**Background**
Our clinic fits people who have lost a leg through the thigh. They need a right prosthetic leg, worn from thigh to floor, to walk indoors and outdoors at a low to moderate pace, and to sit normally. Stump volume changes during the day, and many wearers put the leg on alone while seated.

**Goals**
- The knee is safe under body weight, bends when the hip swings it, and straightens again before the next step. The fitter can set this to the wearer's pace.
- The knee bends at least 100 degrees.
- The leg stays on in swing as the stump shrinks.
- Socket and foot each tilt at least 6 degrees any way, in both planes. The foot can be turned out.
- Knee height is set per wearer from 420 to 540 mm above the floor; the reference fit is about 490 mm.

**Constraints**
- User mass up to 100 kg. Loads follow ISO 10328 level P5: 1,330 N on toe and heel at every step, and 4,480 N once.
- At most 3.5 kg complete, without shoe.
- At most 70 mm wide across the knee, to pass under trousers.
- The foot goes into the wearer's own shoe, for a foot about 235 mm long, with its heel 5 to 10 mm above the ball.
- Exchangeable modular joints: 30 mm tube; four-sided pyramid, 16 mm across, on a 25 mm radius dome, held by four M8 set screws.
- Rain, dust and sweat; no swimming or salt water.
- Adjusted and serviced with hand tools. Nothing to charge.
- 300 legs a year, each fitted to one person. A middle-priced product: cost matters after safety and fit.
- The maker is a limb workshop with machining, sheet metal, woodworking, plaster, sewing and finishing rooms. It buys castings, forgings, extrusions, mouldings, composites, printed parts, springs, heat treatment, plating and catalogue parts.

## Design

Positions are in mm from the upper front knee pivot, which is on the shin's axis.

## What the loads do

**1. The toe load sizes the shin.** The keel takes it 90 mm ahead of the axis: 1,330 N × 90 mm = 120 Nm per step, and 403 Nm at 4,480 N. The heel load acts 42 mm behind. ISO 10328 runs its own toe load line some 120 mm ahead at the ankle, so these sums have to be redone on it before release.

**2. In swing the belt carries the leg.** 3.4 kg weighs 33 N; I allow three times that, about 100 N.

## A knee that is safe but still bends

**3. Four bars instead of one axle.** A locked knee is safe but cannot swing. A fluid unit cannot be overhauled with hand tools. A single axle is safe only if set well behind the load, and then the hip must work hard to bend it. With side links 53 mm long leaning 25 degrees and a rear link 56 mm long leaning 10, the straight shin turns about a point 42 mm behind the axis and 91 mm above the pivot. That is 579 mm above the floor. For the same offset, an axle at 488 mm would need 579/488 = 1.19 times the hip effort.

A load from the heel to a hip about 850 mm up passes some 29 mm ahead of that point, so it straightens the knee. A purely vertical heel load passes only 1 mm ahead, and the point moves some 5 mm forward in the first degree of bend, so from there the wearer must hold the knee with the hip.

**4. A soft extension stop on the rear link.** The toe load turns the shin about its centre with 1,330 N × 131 mm = 174 Nm. The rear link turns 2.88 times as fast as the shin, so it sees 60 Nm, or 3.0 kN on a stop 20 mm from its pivot. On an 18 mm TPU bumper that is 12 MPa, and 40 MPa at 4,480 N; its give, set and life there are still to be worked out. A screw behind a steel seat sets how straight the knee stands. A second bumper in the head's tail ends flexion at 110 degrees.

**5. Links and pivots.** The toe load puts 3.3 kN of compression on the pair of side links. Square axle ends make the pair turn as one frame. The rear link sees some 45 MPa of bending at its neck, about 14 × 17 mm, but the walls of its upper eye are only 2.5 mm thick. In 7075-T6, which stands some 160 MPa at every step, that eye would have little fatigue margin. The link is therefore 17-4PH stainless steel, bought hardened to H1025, which stands some 500 MPa and adds 0.1 kg. Axles are hardened 420, 9.96 mm in 10 mm PTFE-lined bushes.

## Bringing the shin forward

**6. Spring and friction, each with a screw.** The rear link's toe pushes a plunger down 11 mm. The spring gives 3.9 N/mm × 29 mm = 113 N straight and 156 N bent. At the straight knee that is 113 N × 15 mm × 1.88 = 3.2 Nm. A pad pressed on the upper rear axle with 340 N damps the swing; I estimate 0.6 Nm there, to be tested. The spring unit hangs inside the shin, so its screw is reached only from below, with the tube out or, with the foot off, by a long key through the tube. The friction screw is reached from below, behind the shin.

## Shin and adjustable joints

**7. A cut tube sets the height.** The 30 × 2 mm tube has a section modulus of 1,155 mm³ and an area of 176 mm². It sees 120 Nm/1,155 + 1,330/176 = 111 MPa per step and 374 MPa at 4,480 N. 6061-T6 yields near 276 MPa, so the tube is 7075-T6, which yields near 503. It is 238 mm long in the reference fit, clamped over 40 mm above and 35 mm below. If the bought tube adapter is taller or shorter than drawn, the tube is cut to make up for it. Loosening either clamp turns the foot out.

**8. Hard receivers.** M8 set screws at 15 Nm press with about 15/(0.2 × 0.008) = 9.4 kN each. The socket's receiver is therefore 420 at 34 HRC, and the set screws alloy steel. The ankle's receiver is a bought tube clamp adapter of hardened stainless steel, tested to P5, because the lips of a turned one's screw holes would have little fatigue margin. It must let the pyramid tilt 7 degrees and be open right through, for the key to the spring's screw.

**9. Cast head and body.** Both join pivots and a slot to a round dome or column, which would waste much bar. The head is 420, because its pyramid must be hard. The body is 316, hollowed to a 2.75 mm wall, but 1.75 mm under the sunk panels; the stress there at 4,480 N must be reckoned before castings are ordered.

## Foot

**10. Laminate keel in foam.** A carbon spring would be lighter but needs moulds and lay-up. A keel of bought glass-epoxy laminate is routed, and foam at 0.5 g/cm³ is moulded round it. A 0.25 g/cm³ wedge softens heel strike; belting carries the bend into the toes. If only the last 10 mm of the ankle plate's round front bears, 4,480 N at the toe presses there with 4,480 + 4,480 × 61/29 = 13.9 kN on 230 mm², or 60 MPa. Maple would be cheaper and 0.2 kg lighter, but this would crush it. The laminate bears some 240 MPa along its layers, so these stand upright and run from heel to toe. The same load pulls on the M10 foot bolt with 9.4 kN, so the bolt gets 30 Nm, or 15 kN; on the 942 mm² washer that is 16 MPa.

## Socket and suspension

**11. A printed socket.** Every socket differs, so a mould would serve once. PA12 is printed from a scan, with a 4 mm wall and a thick floor clamped between an aluminium plate and the adapter's arms.

**12. A belt instead of suction.** Suction fails as the stump shrinks. A 38 mm belt round the opposite hip does not depend on the fit. It closes with a roller buckle in front, and a clipped strap steadies it.

## How the pieces are made

- Investment cast, then machined: head, body, socket adapter, foot adapter. Pivots are bored in one set-up.
- Turned: axles, plunger, spring seat, housing, friction pad.
- Milled from bar: rear link, with inside corners over R3.
- Laser cut: side links, socket plate, stop seat. The side links' blind squares, 4.5 mm deep, are then milled.
- Sawn: tube, bumpers. Routed: keel, with carbide cutters and dust extraction. Moulded: foot, heel wedge. Coiled: plunger spring. Cut from sheet: belting, sole plug.
- Cut flat and sewn: webbing and leather.
- Bought: tube adapter, bushes, screws, nuts, clips, washers, disc springs, buckles.

## Order of assembly

1. Press the bushes into rear link, head and body. Fit stops and stop screw to the head.
2. Pin the rear link into the body, then into the head. Lock and clip both rear axles.
3. Fit friction pad, disc springs and screw.
4. Push in the front axles and draw the side links onto their squares.
5. Screw the filled spring housing into the body from below.
6. Clamp the tube in its adapter and then in the knee.
7. Bolt the foot to its adapter, plug the sole, and fix it with four set screws.
8. Screw plate and adapter to the socket, and fix it on the knee with four set screws.
9. Fasten buckle tab and belt on their studs, then align on the wearer.

## Check against the brief

| Target | Verdict |
|---|---|
| Safe stance, hip-driven swing, settable | Met by 29 mm for a heel load aimed at the hip; not shown for a vertical one, with 1 mm: the links or the stop's setting must put the turning point farther back; gait to be tested |
| Bend at least 100° | Met: 110° |
| Stays on as the stump shrinks | To be tested |
| Sit normally, put on alone while seated | The knee bends far enough; brim, buckle and clip are to be tried by seated wearers |
| Tilt at least 6° | Room for 7° at both joints; there one set screw keeps only some 4 mm of thread, so its hold is to be tested |
| Foot turns out | Met, at the tube clamp |
| Knee height 420–540 mm | Met: tube cut to 170–290 mm, or to suit a bought adapter of another height; reference 488 mm |
| 1,330 N per step | To be tested; the tube sees 111 of some 160 MPa, but some 146 MPa with the load 120 mm ahead, and fretting at its clamps has yet to be allowed for |
| 4,480 N once | By sum the keel sees 60 of some 240 MPa and the tube 374 of 503 MPa, but some 490 MPa with the load 120 mm ahead, so it may need a thicker wall; the whole leg is to be tested |
| At most 3.5 kg | Estimated at 3.4 kg, which leaves little room; to be weighed |
| At most 70 mm wide | Met: 59.7 mm over the screw heads |
| Shoe | Met: 231 mm long, heel 6 mm up; ankle tilt covers the rest |
| Modular joints | Met |
| Rain, dust, sweat | To be tested; the plunger's spring and the stop screw are only blackened, and the lock, friction and spring screws have no finish named; all must first become stainless or coated |
| Hand tools, nothing to charge | Met: keys adjust it; for service the pressed side links need a puller and the bushes a press, so each clinic gets one set of hand-turned tools: a jaw puller for the links, an expanding puller for the bushes and a draw bolt to press new ones in |
| 300 a year, middle price | Processes suit; not costed |

**Weak spots**
- No claim to ISO 10328 can be made before samples pass, including the flexion test. A break in the keel, the rear link or the tube adapter drops the wearer, so no leg goes to a wearer before then.
- The knee is heavy, about 1.5 kg by estimate, because of its long steel column and square band.
- The socket is a plain mean shape without a seat for the sitting bone, and must be shaped to each wearer.

design.py (build123d, millimetres) builds the pieces and their assembly, and ends with product, the parts list, where each made piece names the folder of its shop programs. Its other words: bodies: what moves as one, the first standing still; joins: how the copies of a body hold; joints: a tree, each at 0 in the pose drawn; holds_by: the pair that keeps a setting, or hand, or load; stops: copies that meet at the end of a range; loops: pins that close a linkage; followers: pushed along until they touch; springs: their two ends; order: each copy with the way it comes from, and how far; show: about six seconds of the product at work; stands: false if it is held, hung or bolted down; mounted: what a wall, door or bench holds; in_place: wound, tied or threaded where it sits; carries: the load of its use; yearly: how many are made in a year; spec: the ratings, loads, sizes and flows of such a product. Part 1 of 2:

FILE: design.py
"""Above-knee prosthetic leg: socket and waist belt, four-bar knee, pylon, cushion-heel foot."""
from math import acos, atan2, cos, degrees, hypot, pi, radians, sin, sqrt, tan

from build123d import *


# Standard modular faces: 30 mm tube; four-sided pyramid on an R25 dome, with four M8 set screws
TUBE_D, TUBE_WALL, TUBE_PLAY, TUBE_LEAD_IN = 30, 2, 0.1, 0.8
PYRAMID_W, PYRAMID_H, PYRAMID_UNDERCUT, NECK_R = 16, 10, 10, 1.5
DOME_R, DOME_D, SEAT_D = 25, 38, 32
POCKET_W, POCKET_R, POCKET_H, POCKET_TAPER = 25.5, 3.5, 12, 10  # room for the pyramid to tilt 7 degrees in both planes
ALIGN_D, ALIGN_L, ANKLE_SCREW_L, ALIGN_Z = 8, 12, 14, 4.5  # alloy steel screws of class 45H with a zinc flake coat, at 15 Nm

# Rating
STEP_LOAD = 1330  # newtons on toe and heel for a user of up to 100 kg: the cyclic force of ISO 10328 level P5

# Knee. Its origin is the upper front pivot; points are (y, z), and y runs backward
KNEE_Z, FLEXION = 488, 110
SIDE_LINK_L, SIDE_LINK_LEAN, SIDE_LINK_W, SIDE_LINK_T, SIDE_LINK_EDGE = 53, 25, 17, 6, 1.5
SQUARE_AF, SQUARE_R, SQUARE_PRESS, SIDE_LINK_SEAT = 8, 2.5, 0.03, 4.5  # the front axles' square ends, drawn home by their screws
UPPER_REAR, REAR_LINK_L, REAR_LINK_LEAN = (24, -13), 56, 10
REAR_LINK_W, REAR_LINK_T, BACK_LEAN = 17, 17, 10
TOE_ARM, TOE_R, TOE_RISE = 15, 5, 5
PIVOT_D, PIVOT_PLAY, END_PLAY = 10, 0.04, 0.1
AXLE_CHAMFER, AXLE_THREAD, AXLE_DRILL = 0.3, 11, 14
REAR_AXLE_L, NOTCH_W, NOTCH_DEPTH = 40, 5, 1  # the lock screw stands on a flat
CIRCLIP_D, CIRCLIP_T, CIRCLIP_PLAY, GROOVE_D, GROOVE_W = 16, 1, 0.2, 8, 1.05  # DIN 6799 clips on both ends of the rear axles
BUSH_D, BUSH_PRESS, FLANGE_D, FLANGE_T, FRONT_BUSH_L, REAR_BUSH_L = 12, 0.04, 16, 1, 11, 4
LINK_SCREW, LINK_SCREW_L, LOCK_SCREW, LOCK_SCREW_L = 5, 10, 4, 6
BARREL_L, HEAD_BARREL_D, BODY_BARREL_D, CHEEKS_W, CHEEK_R, SPOT_FACE_D = 40, 17, 19, 34, 10, 18
SLOT_STOCK, SLOT_SAW_D, SLOT_SAW_OFF, HEAD_SAW, BODY_SAW = 0.5, 50, 16.5, -20, 50  # the sawn thrust faces between the cheeks
HEAD_APEX, PLATFORM_Z = (-3, 17), 5  # dome and pyramid are cast in one with the head instead of bolted on
NOSE_W, NOSE = 24, [(-18, 6), (-21, 0), (-10.5, -27.5), (-4, -31), (5, -31), (13, -11), (23, -2), (26, 12), (19, 12), (19, 7.5), (12, 7.5)]
COLUMN_TOP, COLUMN_D, COLLAR_D, BODY_END, RELIEF = -58, 38.5, 37, -190, 1
BAND_W, BAND_DEPTH, BAND_Z, BAND_H, COLLAR_LINE = 42, 40, -151, 13, -172.5
SLOT_FRONT, SLOT_FLOOR, WEB_T, CAVITY_D, HOLLOW_D, HOLLOW_L, TUBE_STOP = -12, -85, 11, 28, 33, 50, -150
SLIT_W, SLIT_TOP, LUG_W, PINCH_AT, PINCH_D, PINCH_L = 2, -164, 22, (20, -176), 6, 20  # tube clamp, its bolt of class 12.9 at 12 Nm
LUG_H, LUG_BACK, LUG_ROOT, LUG_R, PINCH_SEAT = 26, 27, (17.5, 3), 2, 11  # long lugs that run out into the collar spread the pinch round the tube

# Stops. Each is placed by its distance from the upper rear pivot, along the face of the rear link that meets it
STOP_D, STOP_T, STOP_PROUD, STOP_SQUEEZE, STOP_AT, STOP_WALL = 18, 10, 5, 0.4, 20, 1.8  # extension, on 95 Shore A
STOP_LEAN, STOP_SET = 21, 4.5  # the link's face stands back from its eye, to pass the shin's barrel
STOP_SEAT_T, STOP_SEAT_PLAY, STOP_SCREW, STOP_SCREW_L = 3, 0.3, 8, 12  # the screw moves the bumper on a steel seat
BUMPER_D, BUMPER_T, BUMPER_ROOM, BUMPER_AT, BUMPER_GIVE = 12, 4, 14, 12, 1  # flexion: once it has given, the link lies flat on the head's tail

# Swing brake: disc springs press a saddle-faced pad on the upper rear axle with 340 N, for 0.6 Nm
PAD_D, PAD_PLAY, PAD_L, PAD_SADDLE, PAD_LEAN, PAD_SCREW, PAD_THREAD = 8.4, 0.1, 6, 1.5, 14.5, 10, 13
PAD_BOSS, PAD_BOSS_R, PAD_MOUTH_D = 32, 6, 10.2  # the boss backs the link past the extension stop; a plain mouth keeps the thread out of its root
CONE_D, CONE_BORE, CONE_T, CONE_RISE, CONE_PAIRS, CONE_SQUEEZE, GUIDE_D, GUIDE_L = 8, 4.2, 0.4, 0.2, 6, 0.12, 4, 4.6

# Extension assist
HOUSING_AF, HOUSING_L, HOUSING_BORE, HOUSING_LIP, HOUSING_THREAD = 19, 128, 12, 19, 16
ADJUSTER_D, ADJUSTER_L, ADJUSTER_THREAD = 14, 16, 26
PLUNGER_D, PLUNGER_L, DISC_D, DISC_T, SPIGOT_D, SPIGOT_L, SLIDE_PLAY, PLUNGER_TIP = 10, 35, 11.6, 3, 7, 8, 0.1, 0.4
SPRING_D, SPRING_WIRE, SPRING_COILS, SPRING_FREE, SPRING_L = 11.4, 1.8, 31, 109, 80

# Ankle
ANKLE_APEX_Z, KEEL_TOP, FOOT_ADAPTER_D, TOE_OUT = 88.5, 66, 50, 10
BULB_D, BULB_AF, SLEEVE_D, PYLON_SEAT, SLEEVE_TOP = 42, 39, 35, 11.5, 46.5  # heights above the apex of the dome
CLAMP_W, CLAMP_H, CLAMP_BACK, CLAMP_AT, CLAMP_SLIT = 18, 16, 26, (20.5, 34), 26  # the bought tube adapter's own clamp
FOOT_BOLT, FOOT_BOLT_L, BOLT_SEAT_Z, BOLT_WELL_D, FOOT_THREAD = 10, 35, 38, 38, 15  # standard M10 foot bolt, at 30 Nm on the laminate
FOOT_WASHER_D, FOOT_WASHER_T = 37, 3
SPRING_WASHER_D, SPRING_WASHER_T, SPRING_WASHER_H = 23, 2.5, 3  # 3.2 high when free; it keeps up the bolt's pull as the joint settles
PLATE_W, PLATE_REACH, PLATE_T = 44, 35, 5  # the adapter's plate spreads toe and heel loads on the keel
RECESS_D, RECESS_H = 30, 13  # cored out of the adapter from below
PEG_D, PEG_L, PEGS, PILOT_D, PEG_PLAY = 8, 11, (-25, 22), 18, 0.5  # two pegs key the adapter to the keel

# Foot: outlines (x, y) at its widest line and at its ankle, blended by rows (z, along, across, inset)
FOOTPRINT = [(1, 63), (24, 53), (37, 22), (41, -20), (43, -65), (43, -105), (39, -134), (20, -146), (-5, -141),
             (-27, -130), (-41, -110), (-40, -68), (-37, -20), (-38, 22), (-26, 54)]
ANKLE = [(0, 46), (15, 39), (28, 22), (34, 3), (35, -12), (31, -26), (22, -37), (10, -44), (-4, -44),
         (-16, -37), (-25, -25), (-29, -11), (-30, 5), (-27, 24), (-16, 41)]
FOOT_ROWS = [(-1, 0, 0, 8), (2, 0, 0, 4.4), (6, 0, 0, 1.5), (11, 0, 0, 0), (17, 0.04, 0.04, 0), (23, 0.15, 0.09, 0), (29, 0.3, 0.14, 0),
             (37, 0.48, 0.21, 0), (46, 0.67, 0.31, 0), (56, 0.83, 0.46, 0), (67, 0.94, 0.7, 0), (77, 1, 1, 0)]
FOOT_PARTING, RIM_W = 11, 3.2
TOES = [(30, -168, 10), (13.5, -165, 8.5), (-0.5, -159, 8.5), (-14, -152, 8), (-26.5, -145, 8)]  # x, tip, radius
TOE_L, TOE_SWELL = 50, 2
HEEL_RISE = 6
KEEL_W, KEEL_SOLE, WELL_TOP, BELTING_T, BELTING = 46, 12, 30, 3, (-128, -45)
KEEL_NOSE, KEEL_INSTEP, KEEL_ARCH, KEEL_HEEL, HEEL_SLOPE = -98, 56, 23, 48, 25
KEEL_GRAIN = 0  # degrees: the laminate's layers stand upright, and their glass runs level from heel to toe
KEEL = [(40, KEEL_TOP), (-PLATE_REACH, KEEL_TOP), (-38, KEEL_INSTEP), (KEEL_NOSE, 22), (KEEL_NOSE, KEEL_SOLE), (-44, KEEL_SOLE), (-KEEL_ARCH, WELL_TOP),
        (KEEL_ARCH, WELL_TOP), (KEEL_HEEL, WELL_TOP + (KEEL_HEEL - KEEL_ARCH) * tan(radians(HEEL_SLOPE)))]
WEDGE_Y, WEDGE_R, WEDGE_DRAFT, WEDGE_SKIN = 25.5, 31, 4, 3.5  # it fills the heel under the keel's tail
FOOT_DENSITY, WEDGE_DENSITY = 0.5, 0.25  # g/cm3: firm and soft polyurethane
PLUG_D, PLUG_T, PLUG_SQUEEZE = 39, 10, 2

# Socket: rings (z, share of the way up to the brim, inner side, outer side, half depth); brim height every 30 degrees
SOCKET_RISE, SOCKET_WALL, SOCKET_FLOOR = 14, 4, 21  # its end above the dome's apex
SOCKET_RINGS = [(0, 0, 33, 33, 33), (6, 0, 37, 36, 36.5), (20, 0, 42, 40, 41), (41, 0, 45.5, 43.5, 44), (41, 0.12, 47.5, 46.5, 46),
                (41, 0.28, 52.5, 51, 49.5), (41, 0.5, 60.5, 58, 54.5), (41, 0.72, 70.5, 66, 61.5), (41, 0.86, 77, 68, 65),
                (41, 0.94, 81.5, 69, 68), (41, 1, 87, 72.5, 73)]
BRIM = [249, 264, 268, 278, 303, 323, 325, 312, 269, 263, 258, 246]
RECEIVER_D = 38
ARM_W, ARM_T, ARM_PLAY, ARM_PITCH, ARM_SCREW, ARM_SCREW_L = 14, 8, 0.5, 36, 6, 20  # standard four-hole face, M6 on a 36 mm square, at 5 Nm
SOCKET_PLATE_W, SOCKET_PLATE_T = 53, 5  # the socket's floor is clamped between this plate and the arms
FRONT_STUD, SIDE_STUD = ((25.5, -61.5, 216), 286, 10), ((-69, 8, 282), 172, 2)  # place, bearing, lean
STUD_D, TAB_STUD_L, BELT_STUD_L, STUD_PAD_D, STUD_WALL, STUD_WASHER_T = 5, 16, 20, 22, 5, 1.2

# Webbing and leather. A path lists (straight run, fold angle, inside radius, skew of the fold), and ends with a run
BELT_W, BELT_T, STRAP_W, STRAP_T, LEATHER = 38, 2, 25, 1.5, 2.5
LOOP_R, LOOP_PINCH = 2.5, 30  # an end folded round a bar and sewn to itself
PATCH_L, PATCH_W, BELT_END, BELT_SWING = 48, 44, 22, -9
BELT_PATH = [(74, -8, 40, -54), (75, 34, 40, 67), (84, -24, 40, -56), (53, 23, 40, 42), (319,)]
TONGUE_W, TONGUE_PATCH_W, TONGUE_LAP, TONGUE_NECK, TONGUE_POINT = 21, 42, 64, 15, 9
TONGUE_PATH, TONGUE_HOLE, TONGUE_HOLES = [(12, 87, 70, 0), (86,)], 3.5, (45, 59, 73)  # degrees round its curve
LONG_STRAP_AT, SHORT_STRAP_AT = (1, 8, -106, 10), (4, 148, -47, 16)  # run of the belt, distance along it, angle, overlap
LONG_STRAP_PATH = [(29, 127, 8, 31), (15, 80, 10, 57), (43, -16, 60, -58), (237, 61, 40, -45), (16, -139, LOOP_R, 0), (15, 51, 40, 0), (118,)]
SHORT_STRAP_PATH = [(34, 78, 6, 38), (27, -17, 15, -8)]
CLIP_W, CLIP_T, CLIP_L, CLIP_TURN = 33, 9, 45, 75
TAB_SWING, TAB_TAIL, TAB_OVAL, TAB_W, TAB_NECK, TAB_BAR, TAB_RETURN = 113, 31, 47, 25, 40, 73, 22
KEEPER_W, KEEPER_T, KEEPER_ROOM, KEEPER_AT = 20, 2, (29, 8), 50
BUCKLE_WIRE, BUCKLE_L, PRONG_D, PRONG_SLOT = 3.5, 18, 2.2, (8, 3.5)
STITCH_IN, STITCH_W, STITCH_DEPTH, STRAP_LAP, STRAP_RIBS = 4, 0.6, 0.3, 26, 5  # seams and woven ribs are engraved lines

# Worked out from the sizes above
LOWER_FRONT = (-SIDE_LINK_L * sin(radians(SIDE_LINK_LEAN)), -SIDE_LINK_L * cos(radians(SIDE_LINK_LEAN)))
LOWER_REAR = (UPPER_REAR[0] - REAR_LINK_L * sin(radians(REAR_LINK_LEAN)), UPPER_REAR[1] - REAR_LINK_L * cos(radians(REAR_LINK_LEAN)))
AXLE_D = PIVOT_D - PIVOT_PLAY
LINK_X = BARREL_L / 2 + FLANGE_T + END_PLAY
JOURNAL_L, FRONT_AXLE_L = BARREL_L + 2 * FLANGE_T, 2 * (LINK_X + SIDE_LINK_SEAT)
THRUST_W = REAR_LINK_T + 2 * (FLANGE_T + END_PLAY)
SLOT_W = THRUST_W - 2 * SLOT_STOCK
LOCK_X = (THRUST_W + CHEEKS_W) / 4
EYE_R = REAR_LINK_W / 2
CLEAR_R = EYE_R + 1.5
STOP_POCKET = STOP_T - STOP_PROUD + STOP_SEAT_T
GROOVE_X = CHEEKS_W / 2 + CIRCLIP_PLAY
CONES_L = CONE_PAIRS * (2 * CONE_T + CONE_RISE - CONE_SQUEEZE)
PAD_THREAD_END = AXLE_D / 2 + PAD_L + CONES_L - 3
PLUNGER_TOP = LOWER_REAR[1] + TOE_ARM * sin(radians(TOE_RISE)) - TOE_R
SPRING_TOP = PLUNGER_TOP - PLUNGER_L - DISC_T
SLIT_Y = TUBE_D / 2 - 4 + SLOT_SAW_D / 2
PEG_HOLE = PEG_L + 2
PYLON_L = KNEE_Z + TUBE_STOP - ANKLE_APEX_Z - PYLON_SEAT
TONGUE_STITCH = [(-TONGUE_NECK - TONGUE_LAP / 2 + k * (TONGUE_LAP / 2 - STITCH_IN - 1), k * (BELT_W / 2 - STITCH_IN - 1)) for k in (-1, 1)]
STRAP_STITCH = [(STRAP_LAP / 2 + k * (STRAP_LAP / 2 - STITCH_IN - 1), -k * (STRAP_W / 2 - STITCH_IN - 1)) for k in (-1, 1)]
SIDES = (Location(), Rot(0, 180, 0))
MIN_Z, MAX_Z = (Align.CENTER, Align.CENTER, Align.MIN), (Align.CENTER, Align.CENTER, Align.MAX)


def polar(radius, angle):
    return Vector(radius * cos(radians(angle)), radius * sin(radians(angle)))


def sag(d):
    """How far the dome falls from its apex to the diameter d."""
    return DOME_R - sqrt(DOME_R**2 - d**2 / 4)


def link_angles(flexion):
    """How far the side links and the rear link turn against the head when the knee bends."""
    b = Vector(LOWER_FRONT)
    c, d = Vector(UPPER_REAR), Vector(LOWER_REAR)
    offset = (d - b).rotate(Axis.Z, flexion)
    centre = c - offset
    spread = acos((SIDE_LINK_L**2 + centre.length**2 - REAR_LINK_L**2) / (2 * SIDE_LINK_L * centre.length))
    side = degrees(atan2(centre.Y, centre.X) + spread)
    rear = polar(SIDE_LINK_L, side) + offset - c
    return side + 90 + SIDE_LINK_LEAN, degrees(atan2(rear.Y, rear.X)) + 90 + REAR_LINK_LEAN


def across(point, x=0.0, turn=0.0):
    """A place on a knee axle: its z runs along +x, its x backward, turned by turn."""
    return Location(Plane.YZ) * Pos(*point, x) * Rot(0, 0, turn)


def facing(place, point, way):
    """A face at a point of a place, looking the given way."""
    return place * Location(Plane(point, z_dir=way))


SIDE_SWING, REAR_SWING = link_angles(FLEXION)
STRAIGHT = across(UPPER_REAR, 0, -REAR_LINK_LEAN)
LINK_TOE = Vector(0, -REAR_LINK_L) + polar(TOE_ARM, 180 - TOE_RISE + REAR_LINK_LEAN)
BUMPER_LEAN = REAR_SWING - REAR_LINK_LEAN + BACK_LEAN
LAND_LEAN = BUMPER_LEAN + degrees(BUMPER_GIVE / BUMPER_AT)
STOP_FACE = facing(across(UPPER_REAR, 0, -STOP_LEAN), (-STOP_SET - STOP_PROUD, -STOP_AT, 0), (1, 0, 0))
BUMPER_FACE = facing(across(UPPER_REAR, 0, BUMPER_LEAN), (EYE_R, -BUMPER_AT, 0), (-1, 0, 0))
PAD_AXIS = Rot(0, 0, PAD_LEAN) * Rot(90, 0, 0)
LOCK_FACES = [Pos(LOCK_X, y + CHEEK_R, z) * Rot(-90, 0, 0) for y, z in (UPPER_REAR, LOWER_REAR)]
ALIGN_TIP = PYRAMID_W / 2 - (PYRAMID_H - ALIGN_Z) * tan(radians(PYRAMID_UNDERCUT))
ALIGN_TIPS = [Rot(0, 0, a) * Pos(ALIGN_TIP, 0, ALIGN_Z) * Rot(0, 90 + PYRAMID_UNDERCUT, 0) for a in range(0, 360, 90)]
ARM_HOLES = [(x * ARM_PITCH / 2, y * ARM_PITCH / 2) for x in (-1, 1) for y in (-1, 1)]
FRONT_PAD, SIDE_PAD = [Pos(place) * Rot(0, 0, bearing) * Rot(0, 90 + lean, 0) for place, bearing, lean in (FRONT_STUD, SIDE_STUD)]


# ---- Pyramid joints; the origin is the dome's apex

def dome(foot):
    """Dome and pyramid, on a base whose outline (radius, z) runs from the dome's rim to the axis."""
    with BuildPart() as part:
        with BuildSketch(Plane.XZ):
            with BuildLine():
                rim = RadiusArc((0, 0), (DOME_D / 2, -sag(DOME_D)), DOME_R) @ 1
                Polyline(rim, *foot, (0, 0))
            make_face()
        revolve()
        with BuildSketch(Plane.XY.offset(PYRAMID_H)):
            RectangleRounded(PYRAMID_W, PYRAMID_W, 3)
        extrude(amount=-PYRAMID_H - 2, taper=PYRAMID_UNDERCUT)
        fillet([e for e in part.edges() if -2 < e.center().Z < -0.5], NECK_R)
    return part.part


def receiver_cut():
    """The spherical seat and the four tapped holes of a receiver."""
    with BuildPart() as part:
        with Locations((0, 0, -DOME_R)):
            Sphere(DOME_R, rotation=(0, 0, 45))
        with Locations(*ALIGN_TIPS):
            Cylinder(ALIGN_D / 2, 20, align=MIN_Z)
    return part.part


def tapered_pocket():
    """It narrows toward the seat, which leaves the set screws one diameter of thread."""
    with BuildPart() as part:
        for z in (-sag(SEAT_D) - 1, PYRAMID_H, SOCKET_RISE + ARM_T):
            with BuildSketch(Plane.XY.offset(z)):
                width = POCKET_W - 2 * max(PYRAMID_H - z, 0) * tan(radians(POCKET_TAPER))
                RectangleRounded(width, width, POCKET_R)
        loft(ruled=True)
    return part.part


def socket_adapter_casting():
    with BuildPart() as part:
        with Locations((0, 0, -sag(SEAT_D))):
            Cone(RECEIVER_D / 2 - 0.2, RECEIVER_D / 2, SOCKET_RISE + sag(SEAT_D), align=MIN_Z)
        extrude(Pos(0, 0, SOCKET_RISE) * arms(0), amount=ARM_T)
        add(tapered_pocket(), mode=Mode.SUBTRACT)
    return part.part


def arms(play):
    with BuildSketch() as sketch:
        Circle(RECEIVER_D / 2 + play)
        for angle in (45, -45):
            SlotCenterToCenter(ARM_PITCH * sqrt(2), ARM_W + 2 * play, rotation=angle)
        fillet([v for v in sketch.vertices() if hypot(v.X, v.Y) < RECEIVER_D / 2 + 1], 4)
    return sketch.sketch


def make_socket_adapter():
    with BuildPart() as part:
        add(socket_adapter_casting())
        add(receiver_cut(), mode=Mode.SUBTRACT)
        with Locations(*[(x, y, SOCKET_RISE) for x, y in ARM_HOLES]):
            Hole(ARM_SCREW / 2, 2 * ARM_T)
    return part.part


TUBE_ADAPTER = [(BULB_D / 2 - 3, -sag(SEAT_D)), (BULB_D / 2, -2), (BULB_D / 2, 8), (SLEEVE_D / 2, 14), (SLEEVE_D / 2, SLEEVE_TOP - 0.6), (SLEEVE_D / 2 - 0.6, SLEEVE_TOP)]

def make_tube_adapter():
    with BuildPart() as part:
        with BuildSketch(Plane.XZ):
            Polygon((0, -sag(SEAT_D)), *TUBE_ADAPTER, (0, SLEEVE_TOP), align=None)
        revolve()
        Box(BULB_AF, BULB_AF, 3 * SLEEVE_TOP, rotation=(0, 0, 45), mode=Mode.INTERSECT)
        with BuildPart() as lug:
            with Locations((0, CLAMP_BACK, CLAMP_AT[1])):
                Box(CLAMP_W, 18, CLAMP_H, align=(Align.CENTER, Align.MAX, Align.CENTER))
            fillet(lug.edges(), LUG_R)
        with Locations((0, 0, PYLON_SEAT)):
            Cylinder((TUBE_D + TUBE_PLAY) / 2, SLEEVE_TOP, align=MIN_Z, mode=Mode.SUBTRACT)
        chamfer(part.edges().group_by(Axis.Z)[-1].sort_by(SortBy.RADIUS)[0], TUBE_LEAD_IN)
        with BuildSketch():
            RectangleRounded(POCKET_W, POCKET_W, POCKET_R)
        extrude(amount=POCKET_H, both=True, mode=Mode.SUBTRACT)
        add(receiver_cut(), mode=Mode.SUBTRACT)
        with Locations((0, 0, SLEEVE_TOP)):
            Box(SLIT_W, 2 * TUBE_D, 2 * CLAMP_SLIT, align=(Align.CENTER, Align.MIN, Align.CENTER), mode=Mode.SUBTRACT)
        with Locations(Pos(CLAMP_W / 2, *CLAMP_AT) * Rot(0, 90, 0)):  # its bolt comes with it
            add(cap_screw(PINCH_D, CLAMP_W - 2, 5, 10))
    return part.part


def foot_adapter_casting():
    base, pilot = KEEL_TOP - ANKLE_APEX_Z, PILOT_D / 2
    with BuildPart() as part:
        add(dome([(DOME_D / 2 + 1, -11), (FOOT_ADAPTER_D / 2, base + PLATE_T), (FOOT_ADAPTER_D / 2, base), (RECESS_D / 2, base),
                  (RECESS_D / 2 - 2, base + RECESS_H), (pilot, base + RECESS_H), (pilot, base - PEG_L), (0, base - PEG_L)]))
        with BuildSketch(Plane.XY.offset(base)):
            SlotOverall(2 * PLATE_REACH, PLATE_W, rotation=90 - TOE_OUT)
            Circle(DOME_D / 2, mode=Mode.SUBTRACT)
        extrude(amount=PLATE_T)
        with Locations(*[Pos(0, 0, base) * Pos(polar(y, 90 - TOE_OUT)) for y in PEGS]):
            Cylinder(PEG_D / 2, PEG_L, align=MAX_Z)
        chamfer([e for e in part.edges().group_by(Axis.Z)[0] if e.radius < pilot], 1)
    return part.part


def make_foot_adapter():
    with BuildPart() as part:
        add(foot_adapter_casting())
        with Locations((0, 0, KEEL_TOP - ANKLE_APEX_Z - PEG_L)):
            Cylinder(FOOT_BOLT / 2, FOOT_THREAD, align=MIN_Z, mode=Mode.SUBTRACT)
            Cylinder(FOOT_BOLT / 2 - 0.75, FOOT_THREAD + 4.5, align=MIN_Z, mode=Mode.SUBTRACT)
    return part.part

def make_pylon():
    with BuildPart() as part:
        with BuildSketch():
            Circle(TUBE_D / 2)
            Circle(TUBE_D / 2 - TUBE_WALL, mode=Mode.SUBTRACT)
        extrude(amount=PYLON_L)
    return part.part


# ---- Knee

def head_slot():
    """Room for the rear link: the stop's face stands back from it, and the tail's face is its metal stop."""
    front = [Vector(-STOP_SET - STOP_PROUD, -along).rotate(Axis.Z, -STOP_LEAN) for along in (45, 0)]
    back = [Vector(EYE_R, -along).rotate(Axis.Z, LAND_LEAN) for along in (0, 40)]
    with BuildPart() as part:
        with BuildSketch(Plane.YZ):
            with Locations(UPPER_REAR):
                Circle(CLEAR_R)
                Polygon((40, front[0].Y), (40, back[-1].Y), *back[::-1], *front[::-1], align=None)
        extrude(amount=SLOT_W / 2, both=True)
    return part.part


def head_casting(stock=0.0):
    with BuildPart() as part:
        with BuildSketch(Plane.YZ):
            Polygon(*NOSE, align=None)
        extrude(amount=NOSE_W / 2, both=True)
        with BuildSketch():
            Polygon((-7.5, -22), (7.5, -22), (12.5, -12), (12.5, 30), (-12.5, 30), (-12.5, -12), align=None)
        extrude(amount=40, both=True, mode=Mode.INTERSECT)
        fillet(part.edges(), 1.5)
        with BuildPart(STOP_FACE) as boss:
            Cylinder(STOP_D / 2 + STOP_WALL, STOP_POCKET + 2, align=MAX_Z)
            fillet(boss.faces().sort_by(Axis.Y)[0].edges(), 2)
        with BuildSketch(Plane.YZ) as cheek:
            with Locations(UPPER_REAR):
                Circle(CHEEK_R)
            with Locations((0, -0.5), (17, -0.5)):
                Circle(HEAD_BARREL_D / 2 - 0.8)
            make_hull()
        extrude(amount=CHEEKS_W / 2, both=True)
        with Locations(across((0, 0))):
            Cylinder(HEAD_BARREL_D / 2, BARREL_L + 2 * stock)
        with Locations((0, *HEAD_APEX)):
            low = PLATFORM_Z - HEAD_APEX[1]
            add(dome([(DOME_D / 2, low + 1), (DOME_D / 2 - 1, low), (0, low)]))
        add(head_slot(), mode=Mode.SUBTRACT)
    return part.part


def pivots_cut(front, rear, saw_angle, lock):
    """Bush seats, the rear axle's hole with its lock screw, and the sawn thrust faces."""
    with BuildPart() as part:
        with Locations(across(front)):
            Cylinder(BUSH_D / 2, BARREL_L + 2)
        with Locations(across(rear)):
            Cylinder(PIVOT_D / 2, CHEEKS_W + 1)
        with Locations(*[across(rear, side * (CHEEKS_W / 2 + 3)) for side in (1, -1)]):
            Cylinder(SPOT_FACE_D / 2, 6)
        with Locations(across(Vector(rear) + polar(SLOT_SAW_OFF, saw_angle))):
            Cylinder(SLOT_SAW_D / 2, THRUST_W)
        with Locations(lock):
            Cylinder(LOCK_SCREW / 2, 2 * CHEEK_R - 2)
    return part.part


def make_knee_head():
    with BuildPart() as part:
        add(head_casting())
        add(pivots_cut((0, 0), UPPER_REAR, HEAD_SAW, LOCK_FACES[0]), mode=Mode.SUBTRACT)
        with Locations(STOP_FACE):
            Cylinder(STOP_D / 2, STOP_POCKET, align=MAX_Z, mode=Mode.SUBTRACT)
            Cylinder(STOP_SCREW / 2, 30, align=MAX_Z, mode=Mode.SUBTRACT)
        with Locations(BUMPER_FACE):
            Cylinder(BUMPER_ROOM / 2, BUMPER_T, align=MAX_Z, mode=Mode.SUBTRACT)
    return part.part


def relief():
    """The sunk panels on the shin: an almond between two shields, over a diamond."""
    with BuildPart() as part:
        with BuildSketch(Plane.XZ):
            with BuildLine():
                ThreePointArc((0, -120), (10, -97), (3.5, -78))
                ThreePointArc((3.5, -78), (0, -79), (-3.5, -78))
                ThreePointArc((-3.5, -78), (-10, -97), (0, -120))
            make_face()
            with BuildLine():
                ThreePointArc((6, -76), (12.5, -97), (3.5, -123))
                Line((3.5, -123), (12.5, -130))
                ThreePointArc((12.5, -130), (15, -100), (15.5, -68))
                ThreePointArc((15.5, -68), (7.5, -66), (6, -76))
            make_face()
            mirror(about=Plane.YZ)
            Polygon((0, -125), (-7, -130.5), (0, -136), (7, -130.5), align=None)
        extrude(amount=30)
        with Locations((0, 0, -100)):
            Cylinder(COLUMN_D / 2 - RELIEF, 100, rotation=(0, 0, 90), mode=Mode.SUBTRACT)
        with Locations((0, -COLUMN_D / 2 - 1.5, -72)):
            Sphere(3, rotation=(0, 0, -90))
    return part.part


def body_casting(stock=0.0):
    r, c, band_top = COLUMN_D / 2, COLLAR_D / 2, BAND_Z + BAND_H
    with BuildPart() as part:
        with BuildSketch(Plane.YZ):
            Polygon((0, COLUMN_TOP), (r - 3, COLUMN_TOP), (r, COLUMN_TOP - 5), (r, band_top - 3), (c, band_top - 3), (c, COLLAR_LINE + 0.7), (c - 0.5, COLLAR_LINE),
                    (c, COLLAR_LINE - 0.7), (c, BODY_END + 0.6), (c - 0.6, BODY_END), (0, BODY_END), align=None)
        revolve()
        add(relief(), mode=Mode.SUBTRACT)
        with BuildPart(Plane.XY.offset(BAND_Z)) as band:
            Box(BAND_W, BAND_DEPTH, BAND_H, align=MIN_Z)
            Box(BAND_W - 12, BAND_DEPTH, 2, align=MIN_Z, mode=Mode.SUBTRACT)
            fillet(band.edges().filter_by(Axis.Z).group_by(SortBy.LENGTH)[-1], 2)
            chamfer(band.faces().sort_by(Axis.Z)[-1].edges(), 1)
        with BuildSketch(Plane.YZ):
            with Locations(LOWER_FRONT):
                Circle(BODY_BARREL_D / 2 - 0.8)
            with Locations(LOWER_REAR):
                Circle(CHEEK_R)
            make_hull()
        extrude(amount=CHEEKS_W / 2, both=True)
        with Locations(across(LOWER_FRONT)):
            Cylinder(BODY_BARREL_D / 2, BARREL_L + 2 * stock)
        with BuildSketch(Plane((0, LOWER_FRONT[0], LOWER_FRONT[1]), x_dir=(1, 0, 0), z_dir=(0, -4, 1)).offset(BODY_BARREL_D / 2 - 1.2)):
            SlotOverall(30, 9.5)
        extrude(amount=3, mode=Mode.SUBTRACT)
        with BuildPart() as lugs:  # clamp lugs
            with BuildSketch(Plane.XY.offset(PINCH_AT[1])):
                Polygon(LUG_ROOT, (LUG_W / 2, LUG_BACK), (-LUG_W / 2, LUG_BACK), (-LUG_ROOT[0], LUG_ROOT[1]), align=None)
            extrude(amount=LUG_H / 2, both=True)
            fillet(lugs.edges().filter_by(lambda edge: edge.center().Y > LUG_ROOT[1] + 1), LUG_R)
        with BuildSketch(Plane.YZ.offset(LUG_W / 2), Plane.YZ.offset(-LUG_W)):
            with Locations((PINCH_AT[0] + PINCH_SEAT / 2, PINCH_AT[1])):
                SlotCenterToCenter(PINCH_SEAT, PINCH_SEAT)
        extrude(amount=LUG_W / 2, mode=Mode.SUBTRACT)
        add(body_slot(), mode=Mode.SUBTRACT)
        add(body_core(stock), mode=Mode.SUBTRACT)
    return part.part


def body_slot():
    """Room for the rear link, which leans forward over the barrel as the knee bends."""
    with BuildPart() as part:
        with BuildSketch(Plane.YZ):
            Polygon((SLOT_FRONT, SLOT_FLOOR), (40, SLOT_FLOOR), (40, -30), (SLOT_FRONT - 9, -30), (SLOT_FRONT, -50), align=None)
        extrude(amount=SLOT_W / 2, both=True)
    return part.part


def body_core(stock):
    """The room for the spring housing, and the seat of the 30 mm tube."""
    mouth = (TUBE_D + TUBE_PLAY) / 2 + TUBE_LEAD_IN
    with BuildPart() as part:
        with Locations((0, 0, SLOT_FLOOR - WEB_T)):
            Cylinder(CAVITY_D / 2, 120, align=MAX_Z)
        with Locations((0, 0, TUBE_STOP - stock)):
            Cylinder((TUBE_D + TUBE_PLAY) / 2 - stock, 80, align=MAX_Z)
        with Locations((0, 0, BODY_END)):
            Cone(mouth, mouth - 2 * TUBE_LEAD_IN, 2 * TUBE_LEAD_IN, align=MIN_Z)
            Cylinder(mouth, 40, align=MAX_Z)
    return part.part


def make_knee_body():
    with BuildPart() as part:
        add(body_casting())
        add(pivots_cut(LOWER_FRONT, LOWER_REAR, BODY_SAW, LOCK_FACES[1]), mode=Mode.SUBTRACT)
        with Locations((0, 0, SLOT_FLOOR)):
            Cylinder(HOUSING_THREAD / 2, 2 * WEB_T, align=MAX_Z, mode=Mode.SUBTRACT)
        with Locations((0, 0, SLOT_FLOOR - WEB_T)):  # the column is hollowed to a thin tube
            Cylinder(HOLLOW_D / 2, HOLLOW_L, align=MAX_Z, mode=Mode.SUBTRACT)
        with BuildSketch(Plane.YZ):
            with Locations((SLIT_Y, SLIT_TOP - 25)):
                SlotCenterToCenter(50, SLOT_SAW_D, rotation=90)
        extrude(amount=SLIT_W / 2, both=True, mode=Mode.SUBTRACT)
        with Locations(across(PINCH_AT)):
            Cylinder(PINCH_D / 2, LUG_W, align=MAX_Z, mode=Mode.SUBTRACT)
            Cylinder(PINCH_D / 2 + 0.3, LUG_W, align=MIN_Z, mode=Mode.SUBTRACT)
    return part.part


def side_link_outline():
    with BuildSketch() as sketch:
        with Locations((0, -SIDE_LINK_L / 2)):
            SlotCenterToCenter(SIDE_LINK_L, SIDE_LINK_W, rotation=90)
    return sketch.sketch


def square(af):
    with BuildSketch() as sketch:
        RectangleRounded(af, af, SQUARE_R)
    return sketch.sketch


def make_side_link():
    with BuildPart() as part:
        extrude(side_link_outline(), amount=SIDE_LINK_T)
        fillet(part.faces().sort_by(Axis.Z)[-1].edges(), SIDE_LINK_EDGE)
        with Locations((0, 0), (0, -SIDE_LINK_L)):
            add(extrude(square(SQUARE_AF), amount=SIDE_LINK_SEAT, mode=Mode.PRIVATE), mode=Mode.SUBTRACT)
            Hole(LINK_SCREW / 2 + 0.25)
    return part.part


def rear_link_outline():
    """Two eyes and the toe; the stop's face in front, the brake's boss behind, and under it room for a key."""
    face = [Vector(-STOP_SET, -along).rotate(Axis.Z, REAR_LINK_LEAN - STOP_LEAN) for along in (0, REAR_LINK_L)]
    back = [Vector(EYE_R, -along).rotate(Axis.Z, BACK_LEAN) for along in (PAD_BOSS, 0)]
    web = Vector(0, -REAR_LINK_L) + polar(EYE_R, PAD_LEAN)
    root = web + polar((back[0] - web).dot(polar(1, 90 + PAD_LEAN)), 90 + PAD_LEAN)
    with BuildSketch() as sketch:
        with Locations((0, 0), (0, -REAR_LINK_L)):
            Circle(EYE_R)
        with Locations(LINK_TOE):
            Circle(TOE_R)
        Polygon(*face, web, root, *back, align=None)
        fillet(sketch.vertices().sort_by_distance(root)[0], PAD_BOSS_R)
        grown = offset(sketch.sketch, 3.1, mode=Mode.PRIVATE)
        add(offset(grown, -3.1, mode=Mode.PRIVATE), mode=Mode.REPLACE)
    return sketch.sketch


def make_rear_link():
    with BuildPart() as part:
        extrude(rear_link_outline(), amount=REAR_LINK_T / 2, both=True)
        with Locations((0, 0), (0, -REAR_LINK_L)):
            Hole(BUSH_D / 2)
        with Locations(PAD_AXIS):
            Cylinder((PAD_D + PAD_PLAY) / 2, PAD_BOSS, align=MIN_Z, mode=Mode.SUBTRACT)
        with Locations(PAD_AXIS * Pos(0, 0, PAD_THREAD_END)):
            Cylinder(PAD_SCREW / 2, PAD_THREAD, align=MIN_Z, mode=Mode.SUBTRACT)
        with Locations(PAD_AXIS * Pos(0, 0, PAD_THREAD_END + PAD_THREAD)):
            Cylinder(PAD_MOUTH_D / 2, PAD_BOSS, align=MIN_Z, mode=Mode.SUBTRACT)
    return part.part


def journal(length):
    with BuildPart() as part:
        Cylinder(AXLE_D / 2, length)
        chamfer(part.edges().filter_by(GeomType.CIRCLE), AXLE_CHAMFER)
    return part.part


def make_front_axle():
    with BuildPart() as part:
        extrude(square(SQUARE_AF + SQUARE_PRESS), amount=FRONT_AXLE_L / 2, both=True)
        chamfer(part.faces().filter_by(Axis.Z).edges(), AXLE_CHAMFER)
        add(journal(JOURNAL_L))
        with Locations(*[side * Pos(0, 0, FRONT_AXLE_L / 2) for side in SIDES]):
            Hole(LINK_SCREW / 2, AXLE_THREAD)
            Hole(LINK_SCREW / 2 - 0.4, AXLE_DRILL)
    return part.part


def make_rear_axle():
    with BuildPart() as part:
        add(journal(REAR_AXLE_L))
        with Locations(*[side * Pos(0, 0, GROOVE_X) for side in SIDES]):
            add(washer(GROOVE_D, 2 * AXLE_D, GROOVE_W), mode=Mode.SUBTRACT)
        with Locations((AXLE_D / 2, 0, LOCK_X)):
            Box(2 * NOTCH_DEPTH, AXLE_D, NOTCH_W, mode=Mode.SUBTRACT)
    return part.part


def disc(d, t):
    with BuildPart() as part:
        Cylinder(d / 2, t, align=MIN_Z)
    return part.part


def make_friction_pad():
    """Its origin is the bottom of the saddle."""
    with BuildPart() as part:
        with Locations((0, 0, -PAD_SADDLE)):
            Cylinder(PAD_D / 2, PAD_SADDLE + PAD_L, align=MIN_Z)
        Cylinder(GUIDE_D / 2, PAD_L + GUIDE_L, align=MIN_Z)
        with Locations((0, 0, -AXLE_D / 2)):
            Cylinder(AXLE_D / 2, 2 * PAD_D, rotation=(90, 0, 0), mode=Mode.SUBTRACT)
    return part.part


def make_stop_bumper():
    return disc(STOP_D + STOP_SQUEEZE, STOP_T)


def make_stop_seat():
    return disc(STOP_D - STOP_SEAT_PLAY, STOP_SEAT_T)


def make_flexion_bumper():
    return disc(BUMPER_D, BUMPER_T)


def make_spring_housing():
    with BuildPart() as part:
        with BuildSketch(Plane.XY.offset(-WEB_T)):
            RegularPolygon(HOUSING_AF / 2, 6, major_radius=False)
        extrude(amount=WEB_T - HOUSING_L)
        Cylinder(HOUSING_THREAD / 2, WEB_T - 2, align=MAX_Z)
        chamfer(part.edges().sort_by(Axis.Z)[-1], 0.7)
        Cylinder(HOUSING_THREAD / 2 - 0.8, WEB_T, align=MAX_Z)
        Hole(PLUNGER_D / 2)
        with Locations((0, 0, -HOUSING_L)):
            Cylinder(HOUSING_BORE / 2, HOUSING_L - HOUSING_LIP, align=MIN_Z, mode=Mode.SUBTRACT)
            Cylinder(ADJUSTER_D / 2, ADJUSTER_THREAD, align=MIN_Z, mode=Mode.SUBTRACT)
    return part.part


def make_spring_seat():
    with BuildPart() as part:
        Cylinder(DISC_D / 2, DISC_T, align=MAX_Z)
        Cylinder(SPIGOT_D / 2, SPIGOT_L, align=MIN_Z)
        chamfer(part.edges().sort_by(Axis.Z)[-1], 0.5)
    return part.part


def make_plunger():
    with BuildPart() as part:
        add(make_spring_seat().rotate(Axis.X, 180))
        with Locations((0, 0, DISC_T)):
            Cylinder((PLUNGER_D - SLIDE_PLAY) / 2, PLUNGER_L, align=MIN_Z)
        chamfer(part.edges().sort_by(Axis.Z)[-1], PLUNGER_TIP)
    return part.part


def make_spring():
    with BuildPart() as part:
        Cylinder(SPRING_D / 2, SPRING_L, align=MIN_Z)
        Hole(SPRING_D / 2 - SPRING_WIRE)
    return part.part


# ---- Foot

def ring(points):
    return Wire([Edge.make_spline([Vector(p) for p in points], periodic=True, parameters=list(range(len(points) + 1)))])


def foot_section(z, along, sideways, inset):
    points = [Vector(x + (u - x) * sideways, y + (v - y) * (along if y < 0 else sideways), z) for (x, y), (u, v) in zip(FOOTPRINT, ANKLE)]
    ways = [(points[(i + 1) % len(points)] - points[i - 1]).normalized() for i in range(len(points))]
    return Face(ring([p + way.cross(Vector(0, 0, inset)) for p, way in zip(points, ways)]))


def toe(radius):
    """A toe with its nail; its tip is at the origin."""
    with BuildPart() as part:
        with BuildSketch():
            with BuildLine():
                RadiusArc((0, 0), (radius, radius), -radius)
                Polyline((radius, radius), (radius + TOE_SWELL, TOE_L), (0, TOE_L + radius), (0, 0))
            make_face()
        revolve(axis=Axis.Y)
        with BuildSketch(Plane((0, radius, radius - 1.8), x_dir=(1, 0, 0), z_dir=(0, -1, 5))):
            Ellipse(0.7 * radius, 0.75 * radius)
        extrude(amount=4, mode=Mode.SUBTRACT)
    return part.part

def foot_skin():
    with BuildPart() as part:
        loft([foot_section(*row) for row in FOOT_ROWS])
        for x, tip, radius in TOES:
            add(Pos(x, tip, FOOT_PARTING) * toe(radius))
        with BuildSketch(Plane.YZ):
            Polygon((-200, -10), (80, -10), (80, HEEL_RISE), (-20, HEEL_RISE), (-85, 0), (-120, 0), (-200, 4), align=None)
        extrude(amount=60, both=True, mode=Mode.SUBTRACT)
    return part.part


def ankle_recess():
    return loft([foot_section(KEEL_TOP, 1, 1, RIM_W + 1), foot_section(FOOT_ROWS[-1][0] + 1, 1, 1, RIM_W)])


def keel_outline():
    with BuildSketch() as sketch:
        Polygon(*KEEL, align=None)
        fillet([v for v in sketch.vertices() if v.Y in (WELL_TOP, KEEL_INSTEP)], 10)
        fillet([v for v in sketch.vertices() if (v.X, v.Y) in KEEL and v.Y < KEEL_TOP], 5)
    return sketch.sketch


def keel_plan():
    """Seen from above, its tail is round like the heel."""
    with BuildSketch() as sketch:
        with Locations((0, KEEL_HEEL - KEEL_W / 2)):
            Circle(KEEL_W / 2)
            Rectangle(KEEL_W, KEEL_HEEL - KEEL_NOSE, align=(Align.CENTER, Align.MAX))
    return sketch.sketch


def keel_blank():
    with BuildPart() as part:
        extrude(keel_plan(), amount=KEEL_TOP + 1)
        extrude(Plane.YZ * keel_outline(), amount=KEEL_W, both=True, mode=Mode.INTERSECT)
    return part.part


def make_keel():
    with BuildPart() as part:
        add(keel_blank())
        Cylinder(BOLT_WELL_D / 2, BOLT_SEAT_Z, align=MIN_Z, mode=Mode.SUBTRACT)
        with Locations((0, 0, KEEL_TOP - PEG_HOLE)):
            CounterSinkHole(FOOT_BOLT / 2 + 0.5, (PILOT_D + PEG_PLAY) / 2, counter_sink_angle=118)
        with Locations(*[(0, y, KEEL_TOP) for y in PEGS]):
            Hole((PEG_D + PEG_PLAY) / 2, PEG_HOLE)
    return part.part


def make_belting():
    with BuildPart() as part:
        with BuildSketch(Plane.XY.offset(KEEL_SOLE)):
            with Locations((0, sum(BELTING) / 2)):
                RectangleRounded(KEEL_W - 4, BELTING[1] - BELTING[0], 8)
        extrude(amount=-BELTING_T)
    return part.part

def make_heel_wedge():
    with BuildPart() as part:
        with BuildSketch(Plane((0, WEDGE_Y, HEEL_RISE))) as base:
            Circle(WEDGE_R)
            split(bisect_by=Plane((0, KEEL_ARCH - WEDGE_Y, 0), z_dir=(0, 1, 0)))
            fillet(base.vertices(), 6)
        extrude(amount=KEEL_INSTEP - HEEL_RISE, taper=WEDGE_DRAFT)
        split(bisect_by=Plane((0, KEEL_ARCH, WELL_TOP - WEDGE_SKIN), z_dir=Vector(0, 0, 1).rotate(Axis.X, HEEL_SLOPE)), keep=Keep.BOTTOM)
    return part.part


def make_sole_plug():
    return disc(PLUG_D + PLUG_SQUEEZE, PLUG_T)


def bolt_well():
    return Pos(0, 0, HEEL_RISE - 1) * disc(PLUG_D, WELL_TOP - HEEL_RISE + 2)


def make_foot():
    with BuildPart() as part:
        add(foot_skin())
        for room in (ankle_recess(), keel_blank(), make_belting(), make_heel_wedge(), bolt_well()):
            add(room, mode=Mode.SUBTRACT)
    return part.part


# ---- Socket

def socket_ring(row, inset=0.0, lift=0.0):
    z, share, inner, outer, depth = row
    points = []
    for i, top in enumerate(BRIM):
        way = polar(1, 30 * i)
        points.append(((inner - outer) / 2 + ((inner + outer) / 2 - inset) * way.X, (depth - inset) * way.Y, z + share * (top - z) + lift))
    return ring(points)


def socket_plate_outline(play=0.0):
    with BuildSketch() as sketch:
        RectangleRounded(SOCKET_PLATE_W + 2 * play, SOCKET_PLATE_W + 2 * play, (SOCKET_PLATE_W - ARM_PITCH) / 2 + play)
    return sketch.sketch


def make_socket_plate():
    with BuildPart() as part:
        extrude(socket_plate_outline(), amount=SOCKET_PLATE_T)
        with Locations(*[(x, y, SOCKET_PLATE_T) for x, y in ARM_HOLES]):
            CounterSinkHole(ARM_SCREW / 2 + 0.3, 1.12 * ARM_SCREW, counter_sink_angle=90)
    return part.part


def make_socket():
    outside = [socket_ring(row) for row in SOCKET_RINGS]
    floor = (SOCKET_FLOOR, *SOCKET_RINGS[2][1:])
    inside = [socket_ring(row, SOCKET_WALL) for row in (floor, *SOCKET_RINGS[3:])]
    lip = [socket_ring(SOCKET_RINGS[-1], SOCKET_WALL / 2 * (1 - cos(a * pi / 4)), SOCKET_WALL / 2 * sin(a * pi / 4)) for a in range(5)]
    skins = [face for rings in (outside, lip, inside) for face in Shell.make_loft(rings).faces()]
    with BuildPart() as part:
        add(Solid(Shell([Face(outside[0]), *skins, Face(inside[0])])).fix())
        extrude(arms(ARM_PLAY), amount=ARM_T, mode=Mode.SUBTRACT)
        extrude(Pos(0, 0, SOCKET_FLOOR) * socket_plate_outline(ARM_PLAY), amount=-SOCKET_PLATE_T, mode=Mode.SUBTRACT)
        with Locations(*[(x, y, SOCKET_FLOOR) for x, y in ARM_HOLES]):
            Hole(ARM_SCREW / 2 + 0.3, SOCKET_FLOOR)
        for pad in (FRONT_PAD, SIDE_PAD):
            with Locations(pad):
                Cylinder(STUD_PAD_D / 2, 3.5, align=MAX_Z)
            with Locations(pad * Pos(0, 0, -STUD_WALL) * Rot(180, 0, 0)):
                CounterSinkHole(STUD_D / 2 + 0.25, 1.12 * STUD_D, 2 * STUD_WALL, 90)
    return part.part


# ---- Belt and straps

def folded(fold, t, share=1.0):
    """How a strap of thickness t is moved by a share of a fold."""
    _, angle, radius, skew = fold
    line, centre = polar(1, 90 - skew), Pos(0, 0, t + radius if angle > 0 else -radius)
    drift = line * abs(radians(angle)) * (radius + t / 2) * tan(radians(skew)) * share
    return Pos(drift) * centre * Location((0, 0, 0), line, -angle * share) * centre.inverse()


def runs(path, t):
    """Where each straight run of a path begins."""
    places = [Location()]
    for fold in path[:-1]:
        places.append(places[-1] * Pos(fold[0], 0, 0) * folded(fold, t))
    return places


def bar_of(path, t, index):
    """The middle of the bar that a fold wraps."""
    return runs(path, t)[index] * Pos(path[index][0], 0, -LOOP_R)


def loop_end(run, t, tail):
    """A path round a bar and back against the strap's underside."""
    pinch = radians(LOOP_PINCH)
    slope = (LOOP_R * (1 + cos(pinch)) - (LOOP_R + t) * (1 - cos(pinch)) - 0.05) / sin(pinch)
    return [(run, -180 - LOOP_PINCH, LOOP_R, 0), (slope, LOOP_PINCH, LOOP_R, 0), (tail,)]


def strap(width, t, path, ribs=1):
    top = [(width * (0.5 - k / ribs) + dy, t - dz) for k in range(1, ribs) for dy, dz in ((0.6, 0), (0, 0.2), (-0.6, 0))]
    outline = [(-width / 2, 0), (width / 2, 0), (width / 2, t), *top, (-width / 2, t)]

    def section(place, skew):
        return [(place * Pos(y * tan(radians(skew)), y, z)).position for y, z in outline]

    faces, skew = [], 0
    for place, step in zip(runs(path, t), path):
        end = place * Pos(step[0], 0, 0)
        start, skew = section(place, skew), step[3] if step[1:] else 0
        stop = section(end, skew)
        faces += [Face(Wire.make_polygon([start[k - 1], start[k], stop[k], stop[k - 1]])) for k in range(len(outline))]
        if step[1:]:
            rails = [Edge.make_spline(list(points), parameters=list(range(17))) for points in zip(*(section(end * folded(step, t, k / 16), skew) for k in range(17)))]
            faces += [Face.make_surface_from_curves(rails[k - 1], rails[k]) for k in range(len(outline))]
    return Solid(Shell([*faces, *(Face(Wire.make_polygon(points)) for points in (section(Location(), 0), stop))]))


def stitching(outline, diagonal=None, t=LEATHER):
    """The sunk seam inside an outline, on a piece of thickness t."""
    outer, inner = (Face(outline.wire().offset_2d(side * STITCH_W / 2 - STITCH_IN)) for side in (1, -1))
    with BuildPart() as part:
        with BuildSketch(Plane.XY.offset(t - STITCH_DEPTH)):
            add(outer)
            add(inner, mode=Mode.SUBTRACT)
            if diagonal:
                trace(Edge.make_line(*diagonal), STITCH_W)
        extrude(amount=1, dir=(0, 0, 1))
    return part.part


def make_belt():
    with BuildPart() as part:
        add(strap(BELT_W, BELT_T, BELT_PATH))
        with Locations((BELT_END, 0, BELT_T)):
            Hole(STUD_D / 2 + 0.25, BELT_T)
    return part.part


def patch_outline():
    with BuildSketch() as sketch:
        RectangleRounded(PATCH_L, PATCH_W, 3)
        Circle(STUD_D / 2 + 0.25, mode=Mode.SUBTRACT)
    return sketch.sketch


def make_belt_patch():
    with BuildPart() as part:
        extrude(patch_outline(), amount=LEATHER)
    return part.part


def tongue_patch():
    w, n = TONGUE_PATCH_W / 2, TONGUE_W / 2
    with BuildSketch() as sketch:
        Polygon((0, n), (-TONGUE_NECK, w - 2), (-TONGUE_NECK - TONGUE_LAP, w), (-TONGUE_NECK - TONGUE_LAP, -w), (-TONGUE_NECK, 2 - w), (0, -n), align=None)
        fillet([v for v in sketch.vertices() if v.X < 0], 4)
    return sketch.sketch


def tongue_point():
    with BuildSketch() as sketch:
        Polygon((0, -TONGUE_W / 2), (TONGUE_POINT, -3), (TONGUE_POINT, 3), (0, TONGUE_W / 2), align=None)
    return sketch.sketch


def tongue_lap():
    with BuildSketch() as sketch:
        with Locations((-TONGUE_NECK - TONGUE_LAP / 2, 0)):
            Rectangle(TONGUE_LAP, BELT_W)
    return sketch.sketch


def make_tongue():
    curve = TONGUE_PATH[0]
    with BuildPart() as part:
        add(strap(TONGUE_W, LEATHER, TONGUE_PATH))
        extrude(tongue_patch(), amount=LEATHER, dir=(0, 0, 1))
        add(runs(TONGUE_PATH, LEATHER)[1] * Pos(TONGUE_PATH[1][0], 0, 0) * extrude(tongue_point(), amount=LEATHER, mode=Mode.PRIVATE))
        with Locations(*[Pos(curve[0], 0, 0) * folded(curve, LEATHER, angle / curve[1]) for angle in TONGUE_HOLES]):
            Cylinder(TONGUE_HOLE / 2, 4 * LEATHER, mode=Mode.SUBTRACT)
        add(stitching(tongue_lap(), TONGUE_STITCH), mode=Mode.SUBTRACT)
    return part.part


SHORT_STRAP_FOLDS = SHORT_STRAP_PATH + loop_end(21, STRAP_T, 8)
TAB_FOLDS = loop_end(TAB_BAR - TAB_NECK, LEATHER, TAB_RETURN)


def strap_lap():
    with BuildSketch() as sketch:
        Rectangle(STRAP_LAP, STRAP_W, align=(Align.MIN, Align.CENTER))
    return sketch.sketch


def ribbed_strap(path):
    with BuildPart() as part:
        add(strap(STRAP_W, STRAP_T, path, STRAP_RIBS))
        add(stitching(strap_lap(), STRAP_STITCH, STRAP_T), mode=Mode.SUBTRACT)
    return part.part


def make_long_strap():
    return ribbed_strap(LONG_STRAP_PATH)


def make_short_strap():
    return ribbed_strap(SHORT_STRAP_FOLDS)


def tab_oval():
    with BuildSketch() as sketch:
        with BuildLine():
            ThreePointArc((7 - TAB_TAIL, 17), (0, TAB_OVAL / 2), (TAB_NECK, TAB_W / 2))
            mirror(about=Plane.XZ)
            ThreePointArc((7 - TAB_TAIL, 17), (-TAB_TAIL, 0), (7 - TAB_TAIL, -17))
            Line((TAB_NECK, TAB_W / 2), (TAB_NECK, -TAB_W / 2))
        make_face()
        fillet([v for v in sketch.vertices() if v.X < 0], 10)
    return sketch.sketch


def make_buckle_tab():
    back, (length, width) = Pos(TAB_NECK, 0, 0) * runs(TAB_FOLDS, LEATHER)[1], PRONG_SLOT
    slot = [(TAB_BAR - length / 2, -LOOP_R), *((p.X, p.Z) for p in [(back * Pos(length / 2, 0, z)).position for z in (-0.2, 2 * LEATHER)]),
            (TAB_BAR + 8, -12), (TAB_BAR + 8, 6), (TAB_BAR - length / 2, 6)]
    with BuildPart() as part:
        extrude(tab_oval(), amount=LEATHER, dir=(0, 0, 1))
        Hole(STUD_D / 2 + 0.25)
        add(Pos(TAB_NECK, 0, 0) * strap(TAB_W, LEATHER, TAB_FOLDS))
        with BuildSketch(Plane.XZ):
            Polygon(*slot, align=None)
        extrude(amount=width / 2, both=True, mode=Mode.SUBTRACT)
        add(stitching(tab_oval()), mode=Mode.SUBTRACT)
    return part.part


KEEPER_SPAN, KEEPER_SIDE = (size - 2 * KEEPER_T for size in KEEPER_ROOM)
KEEPER_PATH = [*((run, 90, KEEPER_T, 0) for run in (KEEPER_SPAN / 2 - 0.2, KEEPER_SIDE, KEEPER_SPAN, KEEPER_SIDE)), (KEEPER_SPAN / 2 - 0.2,)]


def make_keeper():
    return strap(KEEPER_W, KEEPER_T, KEEPER_PATH)


# ---- Bought parts

def screw(d, length, key, head=()):
    """head: its outline (radius, z) from the shank upward; none for a set screw."""
    tip = min(0.6, 0.12 * d)
    outline = [(0, -length), (d / 2 - tip, -length), (d / 2, tip - length), *(head or [(d / 2, 0)])]
    with BuildPart() as part:
        with BuildSketch(Plane.XZ):
            Polygon(*outline, (0, outline[-1][1]), align=None)
        revolve()
        with BuildSketch(Plane.XY.offset(outline[-1][1])):
            RegularPolygon(key / 2, 6, major_radius=False)
        extrude(amount=-0.39 * min(d, length), mode=Mode.SUBTRACT)
    return part.part
